People who work at a desk in a warm room want a small fan that stands beside their papers and blows a broad, steady breeze at face or chest. We need a corded desk fan with one speed. The user stands it on the table, aims its head up or down by hand without tools, and switches it on with one hand without shifting it. It must keep its aim until it is moved again.

Dust collects on the blades, so the front of the guard must come off with an ordinary screwdriver, and the guard should be open enough to wipe. Children will be near the fan. Many homes have no earth wire, so it must be safe without one.

| Need | Target or limit |
|---|---|
| Yearly volume | 50,000 |
| Size, head level, without cord | at most 290 mm high, 225 mm wide, 155 mm deep |
| Mass with cord | at most 1.3 kg |
| Supply | 127 V, 60 Hz; NBR 14136 sockets (4 mm pins at 19 mm); no earth |
| Input power | at most 20 W |
| Air speed just ahead of the guard | at least 4 m/s |
| Aim | at least 15° down and 25° up |
| Holding the aim | against 5 N at the guard's edge |
| Stability | upright on a 10° slope at any aim |
| Push on the middle of the guard, stand held | 30 N from the front, no lasting damage |
| Pull on the cord | 60 N, no strain on the connections |
| Duty | continuous, in rooms up to 35 °C |
| Finger touching the running blades | no injury |

The designer's answer:

**What 20 W can blow**

Power and air speed pull against each other. A small shaded-pole motor is simple and runs for years on oiled bushes, but it wastes most of its input. The 15 W motor I choose gives about 2.4 W at the shaft at 2,600 rpm. That turns a 178 mm impeller of 80 mm pitch, so the air moves at no more than 0.080 × 2,600 / 60 = 3.5 m/s.

Shaft power rises with the cube of air speed. Reaching 4 m/s with the same impeller takes 2.4 × (4 / 3.47)³ = 3.7 W at the shaft, or about 23 W of input, which is over the limit. At equal efficiency, an impeller of about 144 mm would reach 4 m/s on the same shaft power but move a quarter less air. The brief asks for a broad breeze, so I keep the large impeller, but with this motor it falls short in speed. A more efficient motor must replace it, with well over 3.7 W at the shaft on at most 20 W, and no more heat than the present 15 − 2.4 = 12.6 W. At 2,600 rpm the pitch must exceed 4 × 60 / 2,600 = 0.092 m. It will cost more.

**One pivot under the head**

A yoke that holds the guard at both sides would balance the head. The guard is 204 mm wide, and each side would need about 4 mm of clearance and 8 mm for the bar and its screw. That makes 228 mm, over the 225 allowed. Instead, a neck drops from the housing to a single pivot 49.5 mm above the table, in a fork at the top of the base.

The head then hangs off centre. I estimate its weight turns the joint with up to 0.31 N m, which shifts the fan's centre of mass by 0.31 / (1.1 × 9.81), or 29 mm. The feet stand 58 mm ahead of and behind the pivot, so 29 mm remain. On a 10° slope the fan would tip only with its centre of mass 29 / tan 10° = 164 mm up, which is above the shaft's level height of 161 mm.

**Holding the aim without bending a casting**

A ratchet would hold firmly but give only fixed steps. I use friction, set by a wing knob on an M5 bolt. The neck's 10 mm tongue and a 0.8 mm fibre washer stand in an 11.6 mm slot, which leaves 0.8 mm of play.

Pinching the cheeks together would be the simple clamp. But a 2 mm zinc wall, bent 0.4 mm at 13 mm above the slot's floor, sees 3Etδ/2L², about 600 MPa, and cracks. So the knob presses five disc springs, and these push a sintered steel sleeve through the right cheek onto the tongue. The washer and left cheek take the thrust, and the bolt's head closes the loop behind them.

The springs give 325 N when fitted. Half a turn back they still give about 200 N, which I estimate holds 0.43 N m, more than the head's 0.31. The user can therefore aim the head and let go.

A push of 5 N at the top of the rim acts on 218 mm and adds 1.09 N m, so the joint must hold 1.4 N m. That takes 200 × 1.4 / 0.43 = 650 N, which presses the springs flat. The knob then needs 0.2 × 650 × 0.005 = 0.65 N m, within reach of fingers on a 36 mm wing. Two flats on the sleeve stop the swinging head from unscrewing the knob.

Shoulders on the tongue meet the slot's floor at 20° down and 28° up. Under the 30 N push they carry 30 × 111.5 / 8.3, about 400 N.

**Blades behind an open guard**

The tips run at π × 0.178 × 2,600 / 60 = 24 m/s. Stamped aluminium blades would be stiffer, but their edges cut. I mould the impeller in LDPE and round its edges to 0.6 mm. Each of the four blades spans 70°, so none overlap along the shaft and the mould opens straight.

The front guard is one zinc die-casting with eight spokes, an inner ring, a rim and four tapped lugs. In wire, the same pattern would need a weld at every crossing. The rear guard has few crossings, so it is a 3.2 mm wire ring welded to four arms bent from 3.6 mm wire. About 10 mm separates the blade tips from the rings. Four screws free the front for cleaning.

**Mains without an earth**

A metal housing would need an earth or a second barrier all round the motor. A housing of flame-retardant PC-ABS is that barrier. The neck's head and the guard arms' ends are screwed to bosses inside it, 3 mm or more from the motor and its plate. The motor is nutted to a 1.5 mm steel plate, and only the plate's corners touch plastic. Two 6 mm spacers hold the plate off the rotor and lift the nuts to where a socket fits.

Vanes on the impeller's hub draw air in through the rear cover and out through slots behind the hub. A thermal fuse opens if a stalled motor overheats.

The switch sits in the cord. Pressed down on the table, it cannot move the fan. A glass-filled nylon clamp in the housing bends the cord between saddles, and a P-clip holds it to the base. The base is unearthed metal, so the cord wears a sleeve there as a second layer.

**Making 50,000 a year**

- **Base, neck and front guard** are die-cast zinc, with draft and even walls. The base's weight also helps it stand. Its slot is milled, because the clamping faces must be flat and parallel.
- **Housing, impeller, cord clamp and knob** are injection moulded. Bosses and slots follow the pull.
- **Sleeve** is pressed and sintered, so its steps all face the ends.
- **Motor plate and badge** are stamped. The badge is brass, and is domed and polished.
- **Arms and ring** are steel wire, with bends in one plane and crossings that welding electrodes can reach.
- **Feet** are compression-moulded rubber.
- **Bought:** motor, switch, corded plug, receptacles, clips, springs, spacers, knob insert, shim, washers, tilt bolt, nuts and screws.

**From shell to stand**

The front shell lies on its face. It takes the welded and painted rear guard, the neck, and the motor on its plate. The cord is clamped in the rear cover and connected, and the cover is screwed on. Impeller, front guard and badge follow from the front. The feet go into the base. The tongue and washer drop into the fork, and bolt, sleeve, springs, shim and knob close the joint. Last, the cord is clipped to the base with a slack loop for tilting.

**Check against the brief**

- **Volume:** met; every made piece comes from a mould, die, press or bending tool.
- **Size:** met, 263 × 204 × 141 mm.
- **Mass:** met by estimate, 1.03 to 1.18 kg; to be weighed. The changes named in this text may add at most 1.3 − 1.18 = 0.12 kg, which is still to be checked.
- **Supply:** met for the plug, with 4 mm pins at 19 mm. Safety without an earth is missed, since outside its sleeves the twisted cord has only one layer. A sheathed cord must replace it, the clip, clamp, entry and switch be fitted to it, and its stiffer loop for tilting be laid anew. The rest of the insulation is to be tested.
- **Input:** met, 15 W rated.
- **Air speed:** missed, 3.5 m/s at best, and a little less as the soft blades flatten at speed.
- **Aim:** met, 20° down and 28° up.
- **Holding 5 N:** to be tested; 0.65 N m on the knob by estimate.
- **10° slope:** to be tested; the estimate is tipping near 15°.
- **30 N push:** to be tested. Spokes 2 mm thick would see about 170 MPa if all eight shared it equally, and up to 340 if the four at the lugs carried it alone, while zinc yields near 210. So they are 2.8 mm thick, and those four see at most 340 × (2 / 2.8)² = 173 MPa. In 3.2 mm wire the arms' flattened ends would see about 305 MPa beside the inner screw and, with up to 0.44 N m across its hole, about 540 there, against a yield of 355 MPa for the wire. In 3.6 mm wire, flattened to 1.44 mm, they see about 215 beside the screw and 6 × 440 / (3.76 × 1.44²) = 339 MPa across the hole, which is only just below yield. As the moment is an estimate, it must be worked out with the closer guard before release, and the arms' wire thickened if no margin is left. Flattening the thinner wire less would leave too little beside the screw hole.
- **Cord pull:** to be tested.
- **Continuous duty:** to be tested. I estimate windings at 110 to 125 °C in a 35 °C room, close to the 130 °C of class B.
- **Fingers:** missed. They pass the guard and reach the blades. Soft, round edges lessen the harm but do not rule it out. More bars would take air from a fan already short of it, yet a fan for sale today needs a closer guard. Front, rear and the open side between rim and rear ring need bars too close for a child's finger to reach the blades, and the new motor must be sized with them.

Two more weak spots remain. With the knob more than about 0.7 turns slack, the springs press with less than 200 × 0.31 / 0.43 = 144 N and the head must be held, and past about 1.2 turns it is free; if it drops backward from the top of its swing, the fan may tip over. The knob needs a stop half a turn back, where the springs still hold the head. Half a turn is only 0.4 mm, which the parts' tolerances can use up, so the stop must be set on each fan once the knob is on. The driving torque of the cord clip's screw is also an estimate, to be checked on first castings.

The model that follows has none of these changes yet. They make the head heavier, so the springs' hold, both at the knob's stop and against 5 N, and the tipping angle must be worked out again with them. The closer guards, sheathed cord and knob stop hold up its release for safety, the motor and steeper pitch because the brief's limits stand.

design.py (build123d, millimetres) builds the pieces and their assembly, and ends with product, the parts list, where each made piece names the folder of its shop programs. Part 1 of 2:

FILE: design.py
"""Tilting desk fan with a four-blade impeller, for 127 V."""
import math

from build123d import *


UP = (Align.CENTER, Align.CENTER, Align.MIN)
DOWN = (Align.CENTER, Align.CENTER, Align.MAX)

# Tilt joint. The pivot lies along x, above the origin.
PIVOT_Z = 49.5
TILT = 25
TILT_UP, TILT_DOWN = 28, 20  # its stops
RISE, REACH = 111.5, 43  # from the pivot up and forward to the middle of the guard's rim
PIVOT_HOLE = 5.4  # for M5
SLOT_W, SLOT_DROP, SLOT_L = 11.6, 13, 64  # the fork: its width, its floor under the pivot, and its cut
WASHER_D, WASHER_T = 24, 0.8
BOLT_SEAT, BOLT_L = 8.3, 35  # the bolt's head bears this far left of the middle
SLEEVE_D, SLEEVE_L = 14, 13
KEY_AF, KEY_L, KEY_PLAY, KEY_LIFT = 10, 6.5, 0.12, 0.7  # two flats keep the sleeve from turning the knob; its shoulder stays clear
M5_AF, M5_PITCH = 8, 0.8  # ISO 4017
SPRING_D, SPRING_BORE, SPRING_T, SPRING_FREE, SPRING_FITTED = 10, 5.2, 0.5, 0.75, 0.56  # DIN 2093 A 10 at 325 N
SPRINGS, SHIM_T = 5, 0.5  # in series: half a turn back, they still press with 200 N and the head stays up
NEST_D, NEST_L = 10.3, 3  # their room in the sleeve

# Base
BASE_W, BASE_L, BASE_CORNER = 90, 130, 4  # the pivot stands over its middle
BASE_WALL, SKIRT_Z, RIDGE_R = 2, 5, 3
CHEEK_R, CHEEK_LEFT, CHEEK_RIGHT = 12, 15.5, 12.5
KNEE_Z, KNEE_LEFT, KNEE_RIGHT = 21, 16.5, 14.5  # where the flanks turn outward
LEAN_FRONT, LEAN_REAR = 12, 33  # of the flanks, where they leave the cheeks
TOE_SIDE, TOE_FRONT, TOE_REAR = 64, 99, 89  # where they would meet the floor
RECESS_D, RECESS_X = 15, 10.5  # round the bolt's head
SEAT_Y, SEAT_Z, SEAT_D = 44, 29, 24  # seat of the cord's clip on the rear flank
SEAT_SCREW_X, SEAT_PILOT, SEAT_BOSS_L = 3, 3.5, 11.5  # for ST3.9 in die-cast zinc
P_BORE, P_W, P_T, P_HOLE, P_REACH = 5, 10, 1.2, 4.4, 10.5  # nylon P-clip, which squeezes the sleeved pair of cores
CLIP_SLEEVE_T = 0.5  # a second insulation where the cord is held to the base, which has no earth
FOOT_D, FOOT_H, FOOT_X, FOOT_Y = 12.5, SKIRT_Z, 35, 58
FOOT_STEM_D, FOOT_STEM_L = 5, 4.5
FEET = [(side * FOOT_X, y) for y in (-FOOT_Y, FOOT_Y) for side in (-1, 1)]

# Wing knob
KNOB_D, KNOB_COLLAR, KNOB_L = 14.5, 7.5, 18.5
INSERT_D, INSERT_L, INSERT_HEX_L, INSERT_THREAD_L, INSERT_PROUD = 7, 15, 10, 12, 0.3  # blind M5 insert with a hexagon
WING_SPAN, WING_L, WING_T, WING_LEAN = 36, 25, 3.6, 40

# The head's pieces: origin in the middle of the guard's rim, z forward along the shaft, y up.
# Guard
RING_R, RIM_D, RING_D, WIRE_D = 100.5, 3.4, 3.2, 3.6  # the rear ring's wire, and the arms'
CROWN_Z, CROWN_R, SHOULDER_R, DOME_R = 28, 450, 21, 99.2  # inner face of the spokes
SPOKES, SPOKE_W, SPOKE_T = 8, 2.8, 2.8
BOSS_R, INNER_RING_R = 13.5, 52.5
LUG_R, LUG_W, LUG_SCREW_Z, LUG_THREAD = 102.4, 7.5, -2, 2.5
DIAGONALS = (45, 135, 225, 315)
BADGE_D, BADGE_DOME_D, BADGE_H, BADGE_T = 20, 17, 1.5, 0.46
BADGE_Z = CROWN_Z + SPOKE_T

# Housing
FACE_Z, SEAM_Z, WALL = -24, -39, 2
BACK_Z, BACK_SCALE = -94, 0.79
SHIELD_R, SHIELD_Y, SHIELD_LOW, SHIELD_LOW_W, SHIELD_CORNER = 39.5, -2, -62.5, 55, 8
LIP_H, RIB_T, RIB_H = 1.5, 1.3, 9
SCREW_X, SCREW_Y, SCREW_SEAT_Z, SCREW_RECESS = 21.5, -54, -28, 6.5
TOP_SCREW = (0, 30.5)
CASE_SCREWS = [(-SCREW_X, SCREW_Y), (SCREW_X, SCREW_Y), TOP_SCREW]
SCREW_HOLE, SCREW_PILOT, PILOT_L = 3.3, 2.3, 10  # for ST2.9
AIR_X, AIR_W, AIR_H = 14.5, 17, 2  # slots under the seam
OUTLETS, OUTLET_R, OUTLET_L, OUTLET_W = 12, 14.5, 11, 3.5  # for the cooling air, behind the hub
SHAFT_HOLE, COLLAR_D, COLLAR_T, COLLAR_H = 6, 13, 1.3, 11  # the collar laps the impeller's boss and keeps fingers off the shaft
CORD_X, CORD_Z, CORE_D = -10.5, SEAM_Z - 5, 2.4
VENT_Y, VENTS, VENT_PITCH, VENT_L, VENT_W, VENT_SPINE = -8, 7, 5, 20, 3, 4
CLAMP_Y, CLAMP_Z, CLAMP_PITCH, CLAMP_T, CLAMP_GAP = -38, -83, 13, 2, 1.8
SADDLE_Y, SADDLE_L, SADDLE_T = 3.3, 6, 1.5  # the cord is bent over two saddles and under a rib

# Guard arm: straights and bends, from the outer flat to the inner one
ARM_FLAT_L, ARM_FLAT_T, ARM_HOLE, ARM_HOLE_AT = 7, 0.4 * WIRE_D, 2.8, 3.5
ARM_START = (LUG_R + ARM_FLAT_T / 2, LUG_SCREW_Z + ARM_HOLE_AT)
ARM_BEND_R, ARM_FIRST, ARM_SECOND, ARM_TURN, ARM_SLOPE = 5.4, 12, 11, 35, 18
ARM_PLAY, NOTCH_W = 0.2, 6  # of the wire in the seam
ARM_Z, ARM_SCREW_R, ARM_END_R, ARM_END_L = SEAM_Z + ARM_PLAY + WIRE_D / 2, 30.3, 27.3, 6.5  # screwed to the front shell
ARM_SCREWS = [(x * ARM_SCREW_R / math.sqrt(2), y * ARM_SCREW_R / math.sqrt(2)) for x in (-1, 1) for y in (-1, 1)]

# Neck
TONGUE_T, TONGUE_TOP, STEM_T = 10, 15.5, 8
STOP_L, WEB_T = 9, 4
POCKET_W, POCKET_H, POCKET_Y, POCKET_DEPTH = 6.4, 8.4, -1.5, 7
CROSS_Y, CROSS_FRONT, CROSS_REAR = RISE + SCREW_Y, REACH + SCREW_SEAT_Z - WALL, REACH + SEAM_Z
CROSS_W, CROSS_T, HORN_L, PAD_H = 7, 5, 13, 1
NECK_SCREWS = [(side * SCREW_X, SCREW_Y + HORN_L) for side in (-1, 1)]

# Impeller
IMPELLER_R, BLADE_Z = 89, -4
BLADES, BLADE_SPAN, BLADE_CORNER, BLADE_PITCH = 4, 70, 24, 80  # takes the motor's 2.4 W at 2,600 rpm
ROOT_T, TIP_T, EDGE_R = 2.4, 1.6, 0.6
HUB_R, HUB_WALL, HUB_REAR, HUB_FRONT, NOSE_Z = 25.5, 2, -14, 6.5, 15
GRIP_D, GRIP_Z, GRIP_FIT, SLIT_W, SLIT_L = 8.5, -16, 0.08, 1.2, 7  # the slit boss on the shaft
CLIP_W, CLIP_T = 5, 0.6
VANE_Z, VANE_R, VANE_T, HUB_RIB_Z = -21, 10, 1, 1  # the hub's ribs run on as vanes that draw air through the housing

# Shaded-pole motor, frame 48, stack 16
MOTOR_Z, MOTOR_W, MOTOR_H, MOTOR_TOP, STACK, ROTOR_D, COIL = -44, 48, 51, 17.5, 16, 23, 9
STUD_X, STUD_D, STUD_L = 19, 4, 14
SHAFT_D, SHAFT_L, SHAFT_FLAT, FLAT_L = 4, 40, 1.5, 14
COIL_Y, TAB_X, TAB_Z = MOTOR_TOP - MOTOR_H + 0.1 * MOTOR_W, 9, -2 - STACK - COIL
TAB_W, TAB_T, TAB_L, FLAG_L, FLAG_REACH = 6.3, 0.8, 8, 15, 10  # DIN 46244 tabs and their flag receptacles

# Motor plate
PLATE_T, PLATE_X, PLATE_Y, PLATE_EDGE, PLATE_WINDOW, STUD_HOLE = 1.52, 28.5, 9, 4.5, (30, 15), 4.3
PLATE_SCREWS = [(x, y) for x in (-PLATE_X, PLATE_X) for y in (-PLATE_Y, PLATE_Y)]
SPACER_D, SPACER_L = 8, 6  # they hold the plate off the rotor, and lift the nuts above the motor's bracket, where a socket fits
NUT_ROOM_R, STUD_GAP = 6.5, 1  # in the shell's ribs

# Switch in the cord
SWITCH_L, SWITCH_W, SWITCH_H, SWITCH_END_W, SWITCH_END_H, SWITCH_ENTRY = 62, 24, 17.5, 12, 11, 9
ROCKER_L, ROCKER_W, ROCKER_Z, ROCKER_TILT = 16, 9, 14.3, 8


def sin(angle):
    return math.sin(math.radians(angle))


def cos(angle):
    return math.cos(math.radians(angle))


def flank(top, knee, toe, inset):
    """One hollow flank of the base, from the top past the knee to the floor, so far under the skin."""
    top, knee, toe = Vector(top), Vector(knee, KNEE_Z), Vector(toe, 0)
    upper, lower = [leg.normalized().cross(Vector(0, 0, toe.X)).normalized() for leg in (knee - top, toe - knee)]
    return Bezier(top + upper * inset, knee + (upper + lower) * inset / (1 + upper.dot(lower)), toe + lower * inset)


def leaning_flank(lean, toe, inset):
    """The front or back, which leaves the cheek's round at this angle."""
    y, z = math.copysign(CHEEK_R * cos(lean), lean), PIVOT_Z + CHEEK_R * abs(sin(lean))
    return flank((y, z), y + (z - KNEE_Z) * sin(lean) / cos(lean), toe, inset)


def flare(inset):
    """The base's pyramid, so far under the skin."""
    top = PIVOT_Z + CHEEK_R + 2
    left, right = flank((-CHEEK_LEFT, top), -KNEE_LEFT, -TOE_SIDE, inset), flank((CHEEK_RIGHT, top), KNEE_RIGHT, TOE_SIDE, inset)
    front, rear = leaning_flank(-LEAN_FRONT, -TOE_FRONT, inset), leaning_flank(LEAN_REAR, TOE_REAR, inset)
    with BuildPart() as pyramid:
        with BuildSketch(Plane.XZ):
            with BuildLine():
                add([left, right])
                Line(left @ 0, right @ 0)
                Line(left @ 1, right @ 1)
            make_face()
        extrude(amount=TOE_FRONT + 1, both=True)
        with BuildSketch(Plane.YZ):
            with BuildLine():
                add([front, rear])
                ThreePointArc(front @ 0, (0, PIVOT_Z + CHEEK_R - inset), rear @ 0)
                Line(front @ 1, rear @ 1)
            make_face()
        extrude(amount=TOE_SIDE + 1, both=True, mode=Mode.INTERSECT)
        split(bisect_by=Plane.XY.offset(SKIRT_Z))
        fillet(pyramid.edges().filter_by(lambda e: abs((e @ 0.4).Z - (e @ 0).Z) > 0.1), RIDGE_R - inset)
        with BuildSketch(Plane.XY.offset(SKIRT_Z - 1)):
            RectangleRounded(BASE_W - 2 * inset, BASE_L - 2 * inset, BASE_CORNER - inset)
        extrude(amount=top, taper=1.5, mode=Mode.INTERSECT)
        fillet(pyramid.edges().filter_by(lambda e: all(SKIRT_Z + 2 < v.Z < SKIRT_Z + 8 for v in e.vertices())), 1.5 - inset / 2)
        with BuildSketch(Plane.XY.offset(SKIRT_Z + 5)), Locations((0, SEAT_Y)):
            Circle(SEAT_D / 2 + 1 - inset)
        extrude(amount=SEAT_Z - SKIRT_Z - 5 - inset, taper=2.5)
    return pyramid.part


def base_room(inset):
    """The hollow of the base; it rises into both cheeks."""
    with BuildPart() as room:
        add(flare(inset))
        with BuildSketch(Plane.YZ), Locations((0, PIVOT_Z)):  # the wall round the pivot's pockets
            r = RECESS_D / 2 + inset
            Circle(r)
            Polygon((-r * cos(15), -r * sin(15)), (r * cos(15), -r * sin(15)), (r + 3, CHEEK_R), (-r - 3, CHEEK_R), align=None)
            Polygon((0, -3), (0, CHEEK_R), (-BASE_L / 2, CHEEK_R), (-BASE_L / 2, -3), align=None)
        extrude(amount=BASE_W, both=True, mode=Mode.SUBTRACT)
        with BuildSketch(Plane.XZ), Locations((0, PIVOT_Z - SLOT_DROP - inset - 0.2)):  # the wall round the fork
            half = SLOT_W / 2 + inset
            Polygon((-half, 0), (half, 0), (half + 1, 2 * SLOT_DROP), (-half - 1, 2 * SLOT_DROP), align=None)
        extrude(amount=SLOT_L / 2, both=True, mode=Mode.SUBTRACT)
    return room.part


def key_outline(play):
    with BuildSketch() as outline:
        Circle(SLEEVE_D / 2 + play)
        Rectangle(2 * SLEEVE_D, KEY_AF + play, mode=Mode.INTERSECT)
    return outline.sketch


def pivot_holes():
    """What the bolt's head takes out of the left cheek, and the sleeve out of the right."""
    across = Plane.YZ.shift_origin((0, 0, PIVOT_Z))
    with BuildPart() as left:
        with BuildSketch(across):
            Circle(PIVOT_HOLE / 2)
        extrude(amount=-BOLT_SEAT)
        with BuildSketch(across.offset(-BOLT_SEAT)):
            RegularPolygon(M5_AF / 2 + 0.15, 6, major_radius=False)
        extrude(amount=BOLT_SEAT - RECESS_X)
        with Locations(across.offset(-RECESS_X)):
            Cone(RECESS_D / 2 + 3, RECESS_D / 2, BASE_W, align=DOWN)
    with BuildPart() as right:
        with BuildSketch(across.offset(SLOT_W / 2 - 1)):
            add(key_outline(KEY_PLAY))
        extrude(amount=SLEEVE_L, taper=-0.6)
        with Locations(across.offset(TONGUE_T / 2 + KEY_L - KEY_LIFT)):
            Cone(SLEEVE_D / 2 + 0.3, SLEEVE_D / 2 + 2, BASE_W, align=UP)
    return left.part, right.part


def uncut_base():
    with BuildPart() as base:
        add(flare(0))
        with BuildPart(mode=Mode.SUBTRACT):
            add(base_room(BASE_WALL))
            with Locations(*[(x, y, FOOT_H) for x, y in FEET]):  # bosses for the feet
                Cone(FOOT_STEM_D / 2 + 3, FOOT_STEM_D / 2 + 3.5, 15, align=UP, mode=Mode.SUBTRACT)
            with Locations((SEAT_SCREW_X, SEAT_Y, SEAT_Z)):  # boss for the clip's screw
                Cone(3.5, 3.9, SEAT_BOSS_L, align=DOWN, mode=Mode.SUBTRACT)
        with Locations(*[(x, y, FOOT_H) for x, y in FEET]):
            Cone(FOOT_STEM_D / 2, FOOT_STEM_D / 2 - 0.2, FOOT_STEM_L + 0.5, align=UP, mode=Mode.SUBTRACT)
        with Locations((SEAT_SCREW_X, SEAT_Y, SEAT_Z)):
            Cone(SEAT_PILOT / 2 - 0.05, SEAT_PILOT / 2 + 0.15, SEAT_BOSS_L, align=DOWN, mode=Mode.SUBTRACT)
        add(pivot_holes(), mode=Mode.SUBTRACT)
    return base.part


def make_base():
    with BuildPart() as base:
        add(uncut_base())
        with Locations((0, 0, PIVOT_Z - SLOT_DROP)):  # the fork
            Box(SLOT_W, SLOT_L, RISE, align=UP, mode=Mode.SUBTRACT)
    return base.part


def make_foot():
    with BuildPart() as foot:
        Cylinder(FOOT_D / 2, FOOT_H, align=DOWN)
        fillet(foot.edges().sort_by(Axis.Z)[0], 2.5)
        Cylinder(FOOT_STEM_D / 2 + 0.25, FOOT_STEM_L, align=UP)  # squeezed into its boss
        chamfer(foot.edges().sort_by(Axis.Z)[-1], 0.6)
    return foot.part


def make_sleeve():
    with BuildPart() as sleeve:
        extrude(key_outline(0), KEY_L)
        with Locations((0, 0, SLEEVE_L)):
            Cylinder(SLEEVE_D / 2, SLEEVE_L - KEY_L, align=DOWN)
            Cylinder(NEST_D / 2, NEST_L, align=DOWN, mode=Mode.SUBTRACT)
            Cylinder(PIVOT_HOLE / 2, SLEEVE_L, align=DOWN, mode=Mode.SUBTRACT)
    return sleeve.part


def insert_body():
    """The hexagon takes the knob's torque, and the groove keeps the plastic on."""
    with BuildPart() as body:
        with BuildSketch(Plane.XY, Plane.XY.offset(0.6 * INSERT_HEX_L)):
            RegularPolygon(M5_AF / 2, 6, major_radius=False)
        extrude(amount=0.4 * INSERT_HEX_L)
        Cylinder(INSERT_D / 2, INSERT_L, align=UP)
    return body.part


def make_wing_knob():
    r = KNOB_D / 2
    with BuildPart() as knob:
        with BuildSketch(Plane.XZ):
            with BuildLine():
                Polyline((0, KNOB_L), (0, 0), (r, 0), (r, KNOB_COLLAR / 2), (r + 0.8, KNOB_COLLAR), (r - 0.3, KNOB_COLLAR + 0.6))
                Bezier((r - 0.3, KNOB_COLLAR + 0.6), (r - 1, KNOB_L - 3), (r / 2, KNOB_L), (0, KNOB_L))
            make_face()
        revolve()
        with BuildSketch(Plane.XZ) as wing:
            with BuildLine():
                tip = (WING_SPAN / 2, WING_L - 4)
                Polyline(tip, (r - 1, KNOB_COLLAR / 2), (1 - r, KNOB_COLLAR / 2), (-tip[0], tip[1]))
                ThreePointArc(tip, (0, WING_L), (-tip[0], tip[1]))
            make_face()
            fillet(wing.vertices().group_by(Axis.Y)[-1], 1)
        extrude(amount=WING_T / 2, both=True, taper=5)
        add(Pos(Z=-INSERT_PROUD) * insert_body(), mode=Mode.SUBTRACT)  # moulded in
    return knob.part


def on_floor(tilt, ahead):
    """The point (y, z) of the tongue that lies on the fork's floor at this tilt, so far ahead of the pivot."""
    return (-SLOT_DROP * cos(tilt) - ahead * sin(tilt), ahead * cos(tilt) - SLOT_DROP * sin(tilt))


def make_neck():
    """Origin on the pivot, axes as for the head."""
    nose, heel = on_floor(-TILT_DOWN, STOP_L), on_floor(TILT_UP, -STOP_L)
    bend = RISE + SHIELD_LOW - 3
    with BuildSketch() as tongue:
        with BuildLine():
            Polyline(on_floor(-TILT_DOWN, 3), nose, (TONGUE_TOP, nose[1]), (TONGUE_TOP, -7), (5, heel[1]), heel, on_floor(TILT_UP, -3))
            ThreePointArc(on_floor(-TILT_DOWN, 3), (1 - SLOT_DROP, -1), on_floor(TILT_UP, -3))
        make_face()
        fillet(tongue.vertices().filter_by(lambda v: math.hypot(v.X, v.Y) > SLOT_DROP + 0.8), 1.2)
    with BuildSketch() as stem:
        Polygon((0, -9), (bend, CROSS_REAR), (CROSS_Y, CROSS_REAR), (CROSS_Y, CROSS_FRONT), (bend, CROSS_FRONT), (0, 9), align=None)
    with BuildSketch() as hollows:
        Circle(SLOT_DROP - 3)
        Polygon((0, -8.5), (TONGUE_TOP - 2, -3), (bend - 2, CROSS_REAR + 1.5), (bend - 2, CROSS_FRONT - 2), (TONGUE_TOP, 8), (0, 8), align=None)
        Circle(5.5, mode=Mode.SUBTRACT)
        with Locations((POCKET_Y, 0)):
            Rectangle(POCKET_H + 4, SLOT_DROP, align=(Align.CENTER, Align.MIN), mode=Mode.SUBTRACT)
    with BuildPart() as neck:
        extrude(Plane.YZ * tongue.sketch, TONGUE_T / 2, taper=1.5)
        extrude(Plane.YZ * stem.sketch, STEM_T / 2, taper=1.5)
        with BuildPart(mode=Mode.SUBTRACT) as pockets:
            extrude(Plane.YZ.offset(WEB_T / 2) * hollows.sketch, TONGUE_T)
            fillet(pockets.edges().group_by(Axis.X)[0], 0.5)
        with Locations(Plane.YZ):
            Cone(PIVOT_HOLE / 2 - 0.1, PIVOT_HOLE / 2 + 0.1, TONGUE_T / 2, align=UP, mode=Mode.SUBTRACT)
        mirror(about=Plane.YZ)
        with BuildSketch(Plane.XY.offset(nose[1])), Locations((0, POCKET_Y)):
            RectangleRounded(POCKET_W, POCKET_H, 0.6)
        extrude(amount=-POCKET_DEPTH, taper=2.5, mode=Mode.SUBTRACT)
        middle, half = Plane.XY.offset(CROSS_REAR + CROSS_T / 2), CROSS_T / 2
        with BuildSketch(middle) as cross, Locations((0, CROSS_Y)):  # the cross head: a bar and two horns, on four screws
            Rectangle(2 * SCREW_X, CROSS_W)
            with Locations((-SCREW_X, HORN_L / 2), (SCREW_X, HORN_L / 2)):
                Rectangle(CROSS_W - 0.5, HORN_L)
            fillet(cross.vertices().filter_by(lambda v: 0 < v.Y - CROSS_Y < CROSS_W and abs(v.X) < SCREW_X), 2)
        extrude(amount=half, both=True, taper=2)
        for y, ahead, behind in ((CROSS_Y, CROSS_FRONT - CROSS_REAR - half, half), (CROSS_Y + HORN_L, half, half + PAD_H)):
            with Locations(middle), Locations((-SCREW_X, y), (SCREW_X, y)):
                Cone(3.9, 3.7, ahead, align=UP)
                Cone(3.75, 3.9, behind, align=DOWN)
                Cone(SCREW_HOLE / 2, SCREW_HOLE / 2 + 0.25, ahead, align=UP, mode=Mode.SUBTRACT)
                Cone(SCREW_HOLE / 2 + 0.2, SCREW_HOLE / 2, behind, align=DOWN, mode=Mode.SUBTRACT)
    return neck.part


def shield(inset, size=1):
    """The housing's outline."""
    with BuildSketch() as outline:
        with BuildLine():
            ThreePointArc((-SHIELD_R, SHIELD_Y), (0, SHIELD_Y + SHIELD_R), (SHIELD_R, SHIELD_Y))
            for side in (-1, 1):
                TangentArc((side * SHIELD_R, SHIELD_Y), (side * SHIELD_LOW_W / 2, SHIELD_LOW), tangent=(0, -1))
            Line((-SHIELD_LOW_W / 2, SHIELD_LOW), (SHIELD_LOW_W / 2, SHIELD_LOW))
        make_face()
        fillet(outline.vertices().group_by(Axis.Y)[0], SHIELD_CORNER)
        scale(by=size, about=(0, 0, 0))
        offset(amount=-inset)
    return outline.sketch


def shell_body(inset):
    with BuildPart() as body:
        extrude(Pos(Z=SEAM_Z) * shield(inset), FACE_Z - SEAM_Z - inset, taper=3)
        fillet(body.edges().group_by(Axis.Z)[-1], 4 - inset)
    return body.part

def cover_body(inset):
    with BuildPart() as body:
        sections = ((SEAM_Z, 1), ((SEAM_Z + BACK_Z) / 2, 0.92), (BACK_Z + inset, BACK_SCALE))
        loft([Pos(Z=z) * shield(inset, size) for z, size in sections])
        fillet(body.edges().group_by(Axis.Z)[0], 5 - inset)
    return body.part


def seam_notches():
    """Ways through the seam for the guard's arms, the neck and the air."""
    with BuildPart() as notches:
        with Locations((0, 0, SEAM_Z)):
            with PolarLocations(0, 4, DIAGONALS[0]), Locations((ARM_SCREW_R + 15, 0)):
                Box(22, NOTCH_W, WIRE_D + ARM_PLAY, align=UP)
            with Locations((-AIR_X, SHIELD_LOW), (AIR_X, SHIELD_LOW)):
                Box(AIR_W, 3 * WALL, AIR_H, align=UP)
        with BuildSketch(Plane.XY.offset(SEAM_Z)), Locations((0, SHIELD_LOW)):
            Rectangle(STEM_T + 1.4, 4 * WALL)
        extrude(amount=CROSS_FRONT - CROSS_REAR, taper=3)
    return notches.part

def make_front_shell():
    inside, horn_seat = FACE_Z - WALL, SEAM_Z + CROSS_T
    with BuildPart() as shell:
        add(shell_body(0))
        with BuildPart(mode=Mode.SUBTRACT):
            add(shell_body(WALL))
            with Locations(*[(x, y, FACE_Z) for x, y in CASE_SCREWS]):
                Cone(5, 5.1, FACE_Z - SCREW_SEAT_Z + WALL, align=DOWN, mode=Mode.SUBTRACT)
            for y, height in ((SCREW_Y + 4.5, inside - horn_seat - 0.5), (SCREW_Y + HORN_L + 5, RIB_H)):  # ribs that carry the motor
                with BuildSketch(Plane.XY.offset(inside)), Locations((-SCREW_X, y), (SCREW_X, y)):
                    Rectangle(RIB_T, -2 * SHIELD_LOW, align=(Align.CENTER, Align.MIN))
                extrude(amount=-height, taper=0.6, mode=Mode.SUBTRACT)
            with BuildSketch(Plane.XY.offset(inside)), GridLocations(SCREW_X + SHIELD_R, 2 * PLATE_Y, 2, 2):
                Rectangle(SHIELD_R - SCREW_X, RIB_T)
            extrude(amount=-RIB_H, taper=0.6, mode=Mode.SUBTRACT)
            with Locations((0, 0, MOTOR_Z + STUD_L + STUD_GAP - NUT_ROOM_R)):  # the ribs are hollowed round the motor's nuts
                Cylinder(NUT_ROOM_R, 2 * (SCREW_X + RIB_T), rotation=(0, 90, 0))
        extrude(Pos(Z=SEAM_Z) * shield(WALL / 2), LIP_H + 0.2, mode=Mode.SUBTRACT)  # rebate for the cover's lip
        add(seam_notches(), mode=Mode.SUBTRACT)
        with Locations((*TOP_SCREW, SEAM_Z)):
            Cone(3.2, 3.35, SCREW_SEAT_Z - SEAM_Z, align=UP)
        with Locations(*[(x, y, SCREW_SEAT_Z) for x, y in CASE_SCREWS]):
            Cone(SCREW_RECESS / 2 - 0.1, SCREW_RECESS / 2, FACE_Z - SCREW_SEAT_Z, align=UP, mode=Mode.SUBTRACT)
            Cone(SCREW_HOLE / 2 + 0.12, SCREW_HOLE / 2, SCREW_SEAT_Z - SEAM_Z, align=DOWN, mode=Mode.SUBTRACT)
        for screws, seat in ((NECK_SCREWS, horn_seat), (ARM_SCREWS, ARM_Z + ARM_FLAT_T / 2), (PLATE_SCREWS, MOTOR_Z + SPACER_L + PLATE_T)):
            with Locations(*[(x, y, seat) for x, y in screws]):  # bosses for the neck, the guard's arms and the motor plate
                draft = (inside - seat) / 100
                Cone(3.1, 3.1 + draft, inside - seat, align=UP)
                Cone(SCREW_PILOT / 2 + 0.03, SCREW_PILOT / 2 + 0.03 - draft, inside - seat + 0.5, align=UP, mode=Mode.SUBTRACT)
        with Locations((0, 0, FACE_Z)):
            Cone(COLLAR_D / 2 + COLLAR_T, COLLAR_D / 2 + COLLAR_T - 0.15, COLLAR_H, align=UP)
            Cone(COLLAR_D / 2 - 0.15, COLLAR_D / 2, COLLAR_H, align=UP, mode=Mode.SUBTRACT)
        with BuildSketch(Plane.XY.offset(FACE_Z)):
            Circle(SHAFT_HOLE / 2)
            with PolarLocations(OUTLET_R, OUTLETS):
                SlotOverall(OUTLET_L, OUTLET_W)
        extrude(amount=-WALL, mode=Mode.SUBTRACT)
    return shell.part


def make_motor_plate():
    """The motor is nutted to it on two spacers, metal to metal; it rests on the shell only at its corners."""
    with BuildPart() as plate:
        with BuildSketch():
            RectangleRounded(2 * (PLATE_X + PLATE_EDGE), 2 * (PLATE_Y + PLATE_EDGE), PLATE_EDGE)
            RectangleRounded(*PLATE_WINDOW, 1, mode=Mode.SUBTRACT)
            with Locations((-STUD_X, 0), (STUD_X, 0)):
                Circle(STUD_HOLE / 2, mode=Mode.SUBTRACT)
            with Locations(*PLATE_SCREWS):
                Circle(SCREW_HOLE / 2, mode=Mode.SUBTRACT)
        extrude(amount=PLATE_T)
    return plate.part


def boss_backs(inset):
    """Grooves in the cover's outside that core out the screw bosses, or the walls round them."""
    with BuildPart() as backs:
        with BuildSketch(Plane.XY.offset(BACK_Z - 1)):
            for x, y in CASE_SCREWS:
                with Locations((x, y + math.copysign(6, y))):
                    SlotCenterToCenter(12, 3.6 + 2 * inset, rotation=90)
        extrude(amount=SEAM_Z - PILOT_L - WALL + inset - BACK_Z + 1, taper=0.8)
    return backs.part


def cord_notch():
    with BuildPart() as notch:
        with BuildSketch(Plane.XZ.offset(-SHIELD_LOW - 2 * WALL)), Locations((CORD_X, SEAM_Z)):
            SlotOverall(2 * (SEAM_Z - CORD_Z + CORE_D), 2 * CORE_D + 0.6, rotation=90)
        extrude(amount=3 * WALL)
    return notch.part


def make_rear_cover():
    inside = BACK_Z + WALL
    with BuildPart() as cover:
        add(cover_body(0))
        with BuildPart(mode=Mode.SUBTRACT):
            add(cover_body(WALL))
            with Locations(*[(x, y, SEAM_Z) for x, y in CASE_SCREWS]):  # screw bosses
                Cone(3, 2.85, PILOT_L + 1, align=DOWN, mode=Mode.SUBTRACT)
            add(boss_backs(WALL - 0.2), mode=Mode.SUBTRACT)
        add(boss_backs(0), mode=Mode.SUBTRACT)
        with BuildPart():  # the lip
            extrude(Pos(Z=SEAM_Z) * (shield(WALL / 2 + 0.1) - shield(WALL)), LIP_H)
            add(seam_notches(), mode=Mode.SUBTRACT)
        with Locations(*[(x, y, SEAM_Z) for x, y in CASE_SCREWS]):
            Cone(SCREW_PILOT / 2 - 0.1, SCREW_PILOT / 2, PILOT_L, align=DOWN, mode=Mode.SUBTRACT)
        add(cord_notch(), mode=Mode.SUBTRACT)
        with Locations((0, CLAMP_Y, inside)), GridLocations(CLAMP_PITCH, 0, 2, 1):  # bosses and saddles of the cord clamp
            Cone(3.1, 3, CLAMP_Z - inside, align=UP)
            Cone(SCREW_PILOT / 2 - 0.1, SCREW_PILOT / 2, CLAMP_Z - inside, align=UP, mode=Mode.SUBTRACT)
        with BuildSketch(Plane.XY.offset(inside)), Locations((0, CLAMP_Y - SADDLE_Y), (0, CLAMP_Y + SADDLE_Y)):
            Rectangle(SADDLE_L, SADDLE_T)
        extrude(amount=CLAMP_Z - CLAMP_GAP - inside, taper=0.6)
        with BuildSketch(Plane.XY.offset(BACK_Z)), Locations((0, VENT_Y)), GridLocations(VENT_L + VENT_SPINE, VENT_PITCH, 2, VENTS):
            SlotOverall(VENT_L, VENT_W)
        extrude(amount=WALL, mode=Mode.SUBTRACT)
    return cover.part


def make_cord_clamp():
    with BuildPart() as clamp:
        with BuildSketch():
            RectangleRounded(CLAMP_PITCH + 7.5, 2 * SADDLE_Y + SADDLE_T, 3)
            with GridLocations(CLAMP_PITCH, 0, 2, 1):
                Circle(SCREW_HOLE / 2, mode=Mode.SUBTRACT)
        extrude(amount=CLAMP_T)
        Box(SADDLE_L, SADDLE_T, SADDLE_T, align=DOWN)
    return clamp.part


def screw_surface(half_span, section):
    """A section (r, z) carried along the blade's helix, so many degrees to each side."""
    steps = [half_span * k / 3 for k in range(-3, 4)]
    outline = Plane.XZ * Polygon(*section, align=None)
    return loft([Pos(Z=BLADE_Z + BLADE_PITCH * a / 360) * Rot(Z=a) * outline for a in steps])


def behind_blades(radius, depth):
    """All that lies behind the blades' middle faces and the ramps from one to the next."""
    half = BLADE_SPAN / 2 + 2
    section = [(HUB_R - 6, -depth), (radius, -depth), (radius, 0), (HUB_R - 6, 0)]
    ends = [Pos(Z=BLADE_Z + BLADE_PITCH * lead / 360) * Rot(Z=a) * (Plane.XZ * Polygon(*section, align=None)) for lead, a in ((half, half), (-half, 360 / BLADES - half))]
    wedges = [screw_surface(half, section), loft(ends)]
    with BuildPart() as behind, PolarLocations(0, BLADES):
        add(wedges)
    return behind.part


def hub_body(inset):
    with BuildPart() as hub:
        with BuildSketch(Plane.XZ):
            with BuildLine():
                shoulder = (HUB_R - 0.3 - inset, HUB_FRONT - inset / 2)
                Polyline(shoulder, (HUB_R - inset, HUB_REAR), (0, HUB_REAR), (0, NOSE_Z - inset))
                TangentArc((0, NOSE_Z - inset), shoulder, tangent=(1, 0))
            make_face()
        revolve()
    return hub.part


def make_impeller():
    half, root, tip = BLADE_SPAN / 2, HUB_R - 5, IMPELLER_R + 3
    vane = screw_surface(half + 4, [(root, -ROOT_T / 2), (tip, -TIP_T / 2), (tip, TIP_T / 2), (root, ROOT_T / 2)])
    with BuildPart() as blade:
        with BuildSketch() as petal:
            with BuildLine():
                rim = Spline(*[(IMPELLER_R * cos(a), IMPELLER_R * sin(a)) for a in (-half, 0, half)])
                Polyline(rim @ 0, (0, 0), rim @ 1)
            make_face()
            fillet(petal.vertices().filter_by(lambda v: HUB_R < v.X < IMPELLER_R - 1), BLADE_CORNER)
        extrude(amount=BLADE_PITCH / 2, both=True)
        add(vane, mode=Mode.INTERSECT)
        fillet(blade.edges().filter_by(lambda e: e.length > 2 * ROOT_T and math.hypot((e @ 0.5).X, (e @ 0.5).Y) > HUB_R), EDGE_R)
    with BuildPart() as ribs:
        with BuildSketch(Plane.XY.offset(VANE_Z)), PolarLocations(0, 2, 0, 180):
            Rectangle(2 * HUB_R - 3.4, VANE_T)
        extrude(amount=NOSE_Z - VANE_Z, taper=-0.55)
        with Locations((0, 0, VANE_Z)):
            Cone(VANE_R, VANE_R - 1, HUB_RIB_Z - VANE_Z, align=UP, mode=Mode.SUBTRACT)
    behind, vanes = behind_blades(HUB_R + 4, 40), split(ribs.part, Plane.XY.offset(HUB_REAR), Keep.BOTTOM)
    with BuildPart() as impeller:
        add(hub_body(0))
        add(behind, mode=Mode.SUBTRACT)  # behind the blades the hub's draft runs the other way
        with Locations((0, 0, HUB_REAR)):
            Cone(HUB_R - 0.8, HUB_R - 0.45, HUB_FRONT - HUB_REAR - 0.5, align=UP)
        with PolarLocations(0, BLADES):
            add(blade.part)
        with BuildPart(mode=Mode.SUBTRACT):
            add(hub_body(HUB_WALL))
            add(ribs.part, mode=Mode.SUBTRACT)
        add(vanes)
        with Locations((0, 0, GRIP_Z)):
            Cone(GRIP_D / 2, GRIP_D / 2 + 0.3, NOSE_Z - WALL / 2 - GRIP_Z, align=UP)
        with BuildSketch(Plane.XY.offset(GRIP_Z)):  # tight on the 4 mm shaft; the flat begins at the mouth, so it is found before pressing
            Circle((SHAFT_D - GRIP_FIT) / 2)
            with Locations((0, SHAFT_FLAT + SHAFT_D / 2)):
                Rectangle(SHAFT_D, SHAFT_D, mode=Mode.SUBTRACT)
        extrude(amount=MOTOR_Z + SHAFT_L - GRIP_Z, mode=Mode.SUBTRACT)
        with Locations((0, 0, GRIP_Z)):
            Cone(1.45, 1.15, NOSE_Z - HUB_WALL - GRIP_Z, align=UP, mode=Mode.SUBTRACT)
            Cone(SHAFT_D / 2 + 0.6, 1, 1.6, align=UP, mode=Mode.SUBTRACT)
        with BuildSketch(Plane.YZ), Locations((0, GRIP_Z)):  # the clip closes the slit end on the shaft
            Trapezoid(SLIT_W, SLIT_L, 89.4, align=(Align.CENTER, Align.MIN))
        extrude(amount=GRIP_D, both=True, mode=Mode.SUBTRACT)
    return impeller.part


def guard_dome(out):
    """The dome that the spokes lie on, or one so much further out."""
    r, low, top = DOME_R + out, -10, CROWN_Z + out - 0.1
    with BuildPart() as dome:
        with BuildSketch(Plane.XZ) as profile:
            Polygon((0, low), (r + 0.5, low), (r - 1.5, top), (0, top), align=None)
            with Locations((0, CROWN_Z - CROWN_R)):
                Circle(CROWN_R + out, mode=Mode.INTERSECT)
            fillet(profile.vertices().filter_by(lambda v: v.X > BOSS_R and v.Y > 0), SHOULDER_R + out)
        revolve()
    return dome.part


def guard_casting():
    half, top, far = 180 / SPOKES, BADGE_Z + 1, 2 * RING_R
    apex = SPOKE_W / 2 / sin(half)
    with BuildSketch() as windows:
        Polygon((apex, 0), (apex + far * cos(half), -far * sin(half)), (apex + far * cos(half), far * sin(half)), align=None)
        Circle(INNER_RING_R + SPOKE_W / 2, mode=Mode.SUBTRACT)
        with BuildSketch():
            Polygon((apex, 0), (apex + far * cos(half), -far * sin(half)), (apex + far * cos(half), far * sin(half)), align=None)
            Circle(INNER_RING_R - SPOKE_W / 2, mode=Mode.INTERSECT)
            Circle(BOSS_R, mode=Mode.SUBTRACT)
        fillet(windows.vertices().group_by(Axis.X)[0], 4)
        fillet(windows.vertices().filter_by(lambda v: 2 * BOSS_R < v.X < RING_R and abs(v.Y) > 1), 1.3)
    cutter = extrude(Pos(Z=top) * windows.sketch, top + 1, dir=(0, 0, -1), taper=0.9)
    with BuildPart() as guard:
        add(guard_dome(SPOKE_T))
        split(bisect_by=Plane.XY)
        with PolarLocations(0, SPOKES, half):
            add(cutter, mode=Mode.SUBTRACT)
        Torus(RING_R, RIM_D / 2)
        for angle in DIAGONALS:  # lugs for the arms
            radial = Plane.YZ.rotated((0, 0, angle)).offset(LUG_R)
            with BuildSketch(radial) as lug:
                w = LUG_W / 2
                Polygon((-w, 0), (0.3 - w, LUG_SCREW_Z - w), (w - 0.3, LUG_SCREW_Z - w), (w, 0), (w - 0.3, 2.5), (0.3 - w, 2.5), align=None)
                fillet(lug.vertices().filter_by(lambda v: abs(v.Y) > 1), 1.5)
            extrude(amount=DOME_R - LUG_R - 1)
        with Locations((0, 0, BADGE_Z + 0.4)):  # the badge's seat
            Cylinder(BADGE_D / 2 + 1.5, 1.5, align=DOWN)
        with BuildSketch(Plane.XY.offset(BADGE_Z)):
            Circle(BADGE_D / 2 + 0.2)
            Circle(4, mode=Mode.SUBTRACT)
        extrude(amount=1, mode=Mode.SUBTRACT)
        add(guard_dome(0), mode=Mode.SUBTRACT)
    return guard.part


def make_front_guard():
    casting = guard_casting()
    with BuildPart() as guard:
        add(casting)
        with PolarLocations(LUG_R, 4, DIAGONALS[0]), Locations((0, 0, LUG_SCREW_Z)):  # tapped M2.5
            Cylinder(LUG_THREAD / 2, 10, rotation=(0, 90, 0), mode=Mode.SUBTRACT)
    return guard.part


def badge_face(r):
    """The badge's underside, from its axis out to r."""
    with BuildLine() as face:
        crown = TangentArc((0, BADGE_H), (BADGE_DOME_D / 2, 0), tangent=(1, 0))
        Line(crown @ 1, (r, 0))
        fillet(face.vertices().sort_by(Axis.X)[1], 2)
    return face.wire()


def make_badge():
    under = badge_face(BADGE_D / 2)
    with BuildPart() as badge:
        with BuildSketch(Plane.XZ):
            with BuildLine():
                add([under, Pos(Y=BADGE_T) * under])
                Line((0, BADGE_H), (0, BADGE_H + BADGE_T))
                Line((BADGE_D / 2, 0), (BADGE_D / 2, BADGE_T))
            make_face()
        revolve()
    return badge.part


def arm_steps():
    """The arm's straights, each with the bend that follows it."""
    steep = 90 - ARM_SLOPE
    drop = ARM_START[1] - ARM_Z - ARM_FIRST - ARM_SECOND * cos(ARM_TURN) - ARM_BEND_R
    slope = drop / cos(steep)
    level = ARM_START[0] - ARM_END_R - ARM_SECOND * sin(ARM_TURN) - slope * sin(steep) - ARM_BEND_R
    return [(ARM_FIRST, ARM_TURN), (ARM_SECOND, steep - ARM_TURN), (slope, ARM_SLOPE), (level, 0)]


def make_guard_arm():
    r, z = ARM_START
    blend, wire, flat = 1.2 * WIRE_D, Circle(WIRE_D / 2), Rectangle(ARM_FLAT_T, 1.96 * WIRE_D)
    outer, inner = Plane((r, 0, z), x_dir=(1, 0, 0), z_dir=(0, 0, -1)), Plane((ARM_END_R, 0, ARM_Z), x_dir=(0, 0, 1), z_dir=(1, 0, 0))
    with BuildPart() as arm:
        with BuildLine() as path:
            at, way = Vector(r, z - ARM_FLAT_L - blend), Vector(0, -1)
            for (length, angle), flattened in zip(arm_steps(), (ARM_FLAT_L + blend, 0, 0, ARM_END_L + blend)):
                run = Line(at, at + way * (length - flattened))
                if angle:
                    turn = JernArc(run @ 1, way, ARM_BEND_R, -angle)
                    at, way = turn @ 1, turn % 1
        sweep(outer.offset(ARM_FLAT_L + blend) * wire, Plane.XZ * path.wire())
        for end, length, hole, hole_at in ((outer, ARM_FLAT_L, ARM_HOLE, ARM_HOLE_AT), (inner, ARM_END_L, SCREW_HOLE, ARM_SCREW_R - ARM_END_R)):
            extrude(end * flat, length)
            loft([end.offset(length) * flat, end.offset(length + blend) * wire])
            with Locations(end.offset(hole_at)):
                Cylinder(hole / 2, WIRE_D, rotation=(0, 90, 0), mode=Mode.SUBTRACT)
    return arm.part


def make_rear_ring():
    with BuildPart() as ring:
        Torus(RING_R, RING_D / 2)
    return ring.part


# The rear ring lies on the outside of each arm's second straight; the welds sink it in a little.
REAR_RING_Z = ARM_START[1] - ARM_FIRST - (ARM_BEND_R + (WIRE_D + RING_D) / 2 - 0.045 + (ARM_START[0] - ARM_BEND_R - RING_R) * cos(ARM_TURN)) / sin(ARM_TURN)


# Bought parts
def make_stator():
    with BuildPart() as stator:
        with BuildSketch(Plane.XY.offset(-2)):
            with Locations((0, MOTOR_TOP)):
                Rectangle(MOTOR_W, MOTOR_H, align=(Align.CENTER, Align.MAX))
            Circle(ROTOR_D / 2, mode=Mode.SUBTRACT)
            with Locations((0, COIL_Y + 0.1 * MOTOR_W)):
                Rectangle(0.6 * MOTOR_W, COIL + 0.5, align=(Align.CENTER, Align.MIN), mode=Mode.SUBTRACT)
            with Locations((-STUD_X, 0), (STUD_X, 0)):
                Circle(STUD_D / 2 + 0.1, mode=Mode.SUBTRACT)
        extrude(amount=-STACK)
        fillet(stator.edges().filter_by(Axis.Z).group_by(Axis.Y)[-1], 4)
    return stator.part


def make_coil():
    with BuildPart() as coil, Locations((0, COIL_Y, -2 - STACK / 2)):
        Box(0.57 * MOTOR_W, 0.2 * MOTOR_W + 2 * COIL, STACK + 2 * COIL)
        fillet(coil.edges().filter_by(Axis.X), 5)
        Box(MOTOR_W, 0.2 * MOTOR_W, STACK, mode=Mode.SUBTRACT)
        with Locations((-TAB_X, 0, -STACK / 2 - COIL), (TAB_X, 0, -STACK / 2 - COIL)):
            Box(TAB_W, TAB_T, TAB_L, align=DOWN)
    return coil.part


def make_brackets():
    a, b = MOTOR_W / 2 - 1, ROTOR_D / 2 + 1
    with BuildPart() as brackets:
        with BuildSketch(Plane.XZ):
            Polygon((-a, -2), (-b, -2), (-b, 5), (b, 5), (b, -2), (a, -2), (a, 0), (b + 2, 0), (b + 2, 7), (-b - 2, 7), (-b - 2, 0), (-a, 0), align=None)
        extrude(amount=6.5, both=True)
        with Locations((0, 0, 5)):
            Cylinder(7, 9, align=UP)
        mirror(about=Plane.XY.offset(-2 - STACK / 2))
        with Locations((-STUD_X, 0, -STACK - 4), (STUD_X, 0, -STACK - 4)):
            Cylinder(STUD_D / 2, STACK + 4 + STUD_L, align=UP)
            Cylinder(3.5, 2.8, align=DOWN)
        Cylinder(SHAFT_D / 2 + 0.04, 4 * SHAFT_L, mode=Mode.SUBTRACT)
    return brackets.part


def make_rotor():
    with BuildPart() as rotor:
        with Locations((0, 0, -2 - STACK / 2)):
            Cylinder(ROTOR_D / 2 - 0.3, STACK + 3)
        with Locations((0, 0, SHAFT_L)):
            Cylinder(SHAFT_D / 2, SHAFT_L + STACK + 20, align=DOWN)
            chamfer(rotor.edges().sort_by(Axis.Z)[-1], 0.3)
            with Locations((0, SHAFT_FLAT + SHAFT_D / 2)):
                Box(SHAFT_D, SHAFT_D, FLAT_L, align=DOWN, mode=Mode.SUBTRACT)
    return rotor.part


def make_receptacle():
    """Origin at the tab's root; the lead leaves sideways, along x."""
    with BuildPart() as flag:
        with Locations((0, 0, -0.5)):
            Box(TAB_W + 3.2, 5, FLAG_L, align=DOWN)
        with Locations((0, 0, 2 - FLAG_L)):
            Box(FLAG_REACH, 5, 5, align=(Align.MIN, Align.CENTER, Align.CENTER))
        fillet(flag.edges().filter_by(Axis.X).group_by(Axis.Z)[0], 2)
        Box(TAB_W, TAB_T, TAB_L + 0.5, align=DOWN, mode=Mode.SUBTRACT)
    return flag.part


def make_switch():
    with BuildPart() as switch:
        with BuildSketch() as plan:
            Rectangle(SWITCH_L / 2, SWITCH_W)
            Rectangle(SWITCH_L, SWITCH_END_W)
            make_hull()
            fillet(plan.vertices().filter_by(lambda v: abs(v.X) < 0.4 * SWITCH_L), 0.2 * SWITCH_L)
        extrude(amount=SWITCH_H)
        with BuildSketch(Plane.XZ), Locations((0, SWITCH_H / 2)):
            Rectangle(0.6 * SWITCH_L, SWITCH_H)
            Rectangle(SWITCH_L, SWITCH_END_H)
            make_hull()
        extrude(amount=SWITCH_W, both=True, mode=Mode.INTERSECT)
        fillet(switch.edges(), 2.5)
        with BuildSketch(Plane.YZ.offset(-SWITCH_L / 2), Plane.YZ.offset(SWITCH_L / 2)), Locations((0, SWITCH_H / 2)):
            SlotOverall(5.8, 3.6)  # for a cord of 2 x 0.75 mm2
        extrude(amount=SWITCH_ENTRY, both=True, mode=Mode.SUBTRACT)
        with Locations((0, 0, SWITCH_H)):
            Box(ROCKER_L + 0.5, ROCKER_W + 0.4, SWITCH_H - 1, mode=Mode.SUBTRACT)
        with Locations((0, 0, ROCKER_Z)):
            Cylinder(1.05, ROCKER_W + 2.4, rotation=(90, 0, 0), mode=Mode.SUBTRACT)
    return switch.part


def make_rocker():
    r = ROCKER_L / 2
    with BuildPart() as rocker:
        with BuildSketch(Plane.XZ):
            Circle(r)
            Polygon((-r, -1.5), (r, -1.5), (r, 0.58 * r), (0, 0.46 * r), (-r, 0.58 * r), align=None, mode=Mode.INTERSECT)
        extrude(amount=ROCKER_W / 2, both=True)
        Cylinder(1, ROCKER_W + 2, rotation=(90, 0, 0))
    return rocker.part

def make_plug():
    """Two-pin plug for Brazil's 127 V sockets, NBR 14136: pins of 4 mm at 19."""
    with BuildPart() as plug:
        with BuildSketch() as face:
            Polygon((-18, 0), (-13, -6.85), (13, -6.85), (18, 0), (13, 6.85), (-13, 6.85), align=None)
            fillet(face.vertices(), 2)
        extrude(amount=19)
        loft([Pos(Z=19) * face.sketch, Pos(Z=34) * scale(face.sketch, (0.45, 0.7, 1))])
        with Locations((0, 0, 34)):
            Cone(4.5, 3.5, 18, align=UP)
        with GridLocations(19, 0, 2, 1):
            Cylinder(2, 19, align=DOWN)
        fillet(plug.edges().group_by(Axis.Z)[0], 1.4)
    return plug.part


def make_cord_clip():
    """Origin under its screw; the cord runs along y."""
    r = P_BORE / 2 + P_T
    with BuildPart() as clip:
        with BuildSketch(Plane.XZ):
            with Locations((-P_REACH, 0)):
                Rectangle(P_REACH + P_W / 2, 2 * P_T, align=Align.MIN)
            with Locations((-P_REACH, r)):
                Circle(r)
                Circle(P_BORE / 2, mode=Mode.SUBTRACT)
        extrude(amount=P_W / 2, both=True)
        fillet(clip.edges().filter_by(Axis.Z).group_by(Axis.X)[-1], 0.4 * P_W)
        Cylinder(P_HOLE / 2, P_W, mode=Mode.SUBTRACT)
    return clip.part


def make_ring(bore, outside, height):
    with BuildPart() as ring:
        Cylinder(outside / 2, height, align=UP)
        Cylinder(bore / 2, height, align=UP, mode=Mode.SUBTRACT)
    return ring.part

def make_hub_clip():
    with BuildPart() as clip:
        add(make_ring(GRIP_D + 0.06, GRIP_D + 0.06 + 2 * CLIP_T, CLIP_W))
        with Locations((0, GRIP_D / 2, 0)):
            Box(SLIT_W, GRIP_D / 2, CLIP_W, align=UP, mode=Mode.SUBTRACT)
    return clip.part


def make_disc_spring():
    """Unloaded, about its middle."""
    with BuildPart() as disc:
        with BuildSketch(Plane.XZ), Locations((0, -SPRING_FREE / 2)):
            Polygon((SPRING_D / 2, 0), (SPRING_D / 2, SPRING_T), (SPRING_BORE / 2, SPRING_FREE), (SPRING_BORE / 2, SPRING_FREE - SPRING_T), align=None)
        revolve()
    return disc.part


def make_screw(d, length, head_d, head_h, point=0):
    """Pan head with a cross recess."""
    with BuildPart() as screw:
        Cylinder(head_d / 2, head_h, align=UP)
        fillet(screw.edges().sort_by(Axis.Z)[-1], head_h / 2)
        with Locations((0, 0, head_h)), PolarLocations(0, 2, 0, 180):
            Box(d, d / 4, head_h / 2, align=DOWN, mode=Mode.SUBTRACT)
        Cylinder(d / 2, length - point, align=DOWN)
        if point:
            with Locations((0, 0, -length)):
                Cone(d / 10, d / 2, point, align=UP)
    return screw.part


def make_lock_nut():
    """ISO 10511 M4."""
    with BuildPart() as nut:
        with BuildSketch():
            RegularPolygon(3.5, 6, major_radius=False)
        extrude(amount=3.2)
        Cylinder(3.3, 5, align=UP)
        Cylinder(STUD_D / 2, 5, align=UP, mode=Mode.SUBTRACT)
    return nut.part


def make_insert():
    with BuildPart() as insert:
        add(insert_body())
        Cylinder(2.5, INSERT_THREAD_L, align=UP, mode=Mode.SUBTRACT)
    return insert.part


def make_bolt():
    with BuildPart() as bolt:
        with BuildSketch():
            RegularPolygon(M5_AF / 2, 6, major_radius=False)
        extrude(amount=3.5)
        Cylinder(2.5, BOLT_L, align=DOWN)
    return bolt.part


def twisted(points, ends, lay=70):
    """The two cores of the cord, wound round a line through the points: each a list of (place, direction)."""
    line = Spline(*points, tangents=ends, tangent_scalars=(1, 1))
    count = 3 * round(2 * line.length / lay)
    cores = ([], [])
    across = Vector(0, 1, 0)
    for k in range(count + 1):
        at, way = line @ (k / count), line % (k / count)
        across = (across - way * across.dot(way)).normalized()
        for core, phase in zip(cores, (0, 180)):
            out = across.rotate(Axis((0, 0, 0), way), 60 * k + phase) * CORE_D / 2
            core.append((at + out, (way + way.cross(out) * 2 * math.pi / lay).normalized()))
    return cores


if __name__ == "__main__":
    pivot = Pos(0, 0, PIVOT_Z)
    neck = pivot * Rot(90 - TILT, 0, 0)
    head = neck * Pos(0, RISE, REACH)
    motor = head * Pos(0, 0, MOTOR_Z)
    plate = motor * Pos(0, 0, SPACER_L)
    spun = Rot(0, 0, 45)
    clamp = head * Pos(0, CLAMP_Y, CLAMP_Z)
    flags = [motor * Pos(side * TAB_X, COIL_Y, TAB_Z) * Rot(0, 0, 90 - 90 * side) for side in (-1, 1)]
    seat = Pos(SEAT_SCREW_X, SEAT_Y, SEAT_Z)
    along_bolt = pivot * Location(Plane.YZ)
    nest_x = TONGUE_T / 2 + SLEEVE_L - NEST_L
    knob_x = nest_x + SPRINGS * SPRING_FITTED + SHIM_T
    knob = along_bolt * Pos(0, 0, knob_x) * Rot(0, 0, 90 - WING_LEAN)
    lugs = [head * Rot(0, 0, a) * Pos(LUG_R + ARM_FLAT_T, 0, LUG_SCREW_Z) * Rot(0, 90, 0) for a in DIAGONALS]
    switch = Pos(-90, -155, 0)
    plug = switch * Pos(20, -34, 6.85) * Rot(0, 0, 180) * Location(Plane.YZ)

    arm, foot, disc, receptacle, motor_nut = make_guard_arm(), make_foot(), make_disc_spring(), make_receptacle(), make_lock_nut()
    short_screw, long_screw, case_screw = [make_screw(2.9, length, 5.5, 2.4, 2.3) for length in (9.5, 13, 19)]
    guard_screw, guard_washer = make_screw(LUG_THREAD, 5, 5, 2.1), make_ring(2.7, 6, 0.5)
    spacer = make_ring(STUD_HOLE, SPACER_D, SPACER_L)
    assembly = Compound(children=[
        Location() * make_base(),  # Base-1
        *[Pos(x, y, FOOT_H) * foot for x, y in FEET],  # Foot
        seat * make_cord_clip(),  # Cord clip-1
        seat * Pos(0, 0, 2 * P_T) * make_screw(3.9, 13, 7.4, 3.2, 3.1),  # Clip screw-1
        along_bolt * Pos(0, 0, -BOLT_SEAT) * Rot(180, 0, 0) * make_bolt(),  # Tilt bolt-1
        along_bolt * Pos(0, 0, -SLOT_W / 2) * make_ring(5.3, WASHER_D, WASHER_T),  # Friction washer-1
        along_bolt * Pos(0, 0, TONGUE_T / 2) * make_sleeve(),  # Sleeve-1
        *[along_bolt * Pos(0, 0, nest_x + (k + 0.5) * SPRING_FITTED) * Rot(180 * k, 0, 0) * disc for k in range(SPRINGS)],  # Disc spring
        along_bolt * Pos(0, 0, knob_x - SHIM_T) * make_ring(5.05, SPRING_D, SHIM_T),  # Knob shim-1
        knob * make_insert(),  # Knob insert-1
        knob * Pos(0, 0, INSERT_PROUD) * make_wing_knob(),  # Wing knob-1
        neck * make_neck(),  # Neck-1
        *[head * Pos(x, y, SEAM_Z - PAD_H) * Rot(180, 0, 0) * long_screw for x, y in NECK_SCREWS],  # Neck screw
        head * make_front_shell(),  # Front shell-1
        head * make_rear_cover(),  # Rear cover-1
        *[head * Pos(x, y, SCREW_SEAT_Z) * case_screw for x, y in CASE_SCREWS],  # Housing screw
        motor * make_stator(),  # Motor stator-1
        motor * make_coil(),  # Motor coil-1
        motor * make_brackets(),  # Motor brackets-1
        motor * spun * make_rotor(),  # Motor rotor-1
        *[motor * Pos(x, 0) * spacer for x in (-STUD_X, STUD_X)],  # Motor spacer
        plate * make_motor_plate(),  # Motor plate-1
        *[plate * Pos(x, 0, PLATE_T) * motor_nut for x in (-STUD_X, STUD_X)],  # Motor nut
        *[plate * Pos(x, y) * Rot(180, 0, 0) * short_screw for x, y in PLATE_SCREWS],  # Plate screw
        *[flag * receptacle for flag in flags],  # Receptacle
        clamp * make_cord_clamp(),  # Cord clamp-1
        *[clamp * Pos(side * CLAMP_PITCH / 2, 0, CLAMP_T) * short_screw for side in (-1, 1)],  # Clamp screw
        head * spun * make_impeller(),  # Impeller-1
        head * spun * Pos(0, 0, GRIP_Z + 1) * make_hub_clip(),  # Hub clip-1
        *[head * Rot(0, 0, a) * arm for a in DIAGONALS],  # Guard arm
        *[head * Pos(x, y, ARM_Z - ARM_FLAT_T / 2) * Rot(180, 0, 0) * short_screw for x, y in ARM_SCREWS],  # Arm screw
        head * Pos(0, 0, REAR_RING_Z) * make_rear_ring(),  # Rear ring-1
        head * make_front_guard(),  # Front guard-1
        *[lug * guard_washer for lug in lugs],  # Guard wave washer
        *[lug * Pos(0, 0, 0.5) * guard_screw for lug in lugs],  # Guard screw
        head * Pos(0, 0, BADGE_Z) * make_badge(),  # Badge-1
        switch * make_switch(),  # Switch-1
        switch * Pos(0, 0, ROCKER_Z) * Rot(0, -ROCKER_TILT, 0) * make_rocker(),  # Switch rocker-1
        plug * make_plug(),  # Plug-1
    ])

    def point(frame, x=0, y=0, z=0):
        return (frame * Pos(x, y, z)).position

    def way(frame, x, y, z):
        return (point(frame, x, y, z) - frame.position).normalized()

    def copies(name, count=1):
        return [f"{name}-{k + 1}" for k in range(count)]

    forward, back, right, left, down = way(head, 0, 0, 1), way(head, 0, 0, -1), (1, 0, 0), (-1, 0, 0), (0, 0, -1)
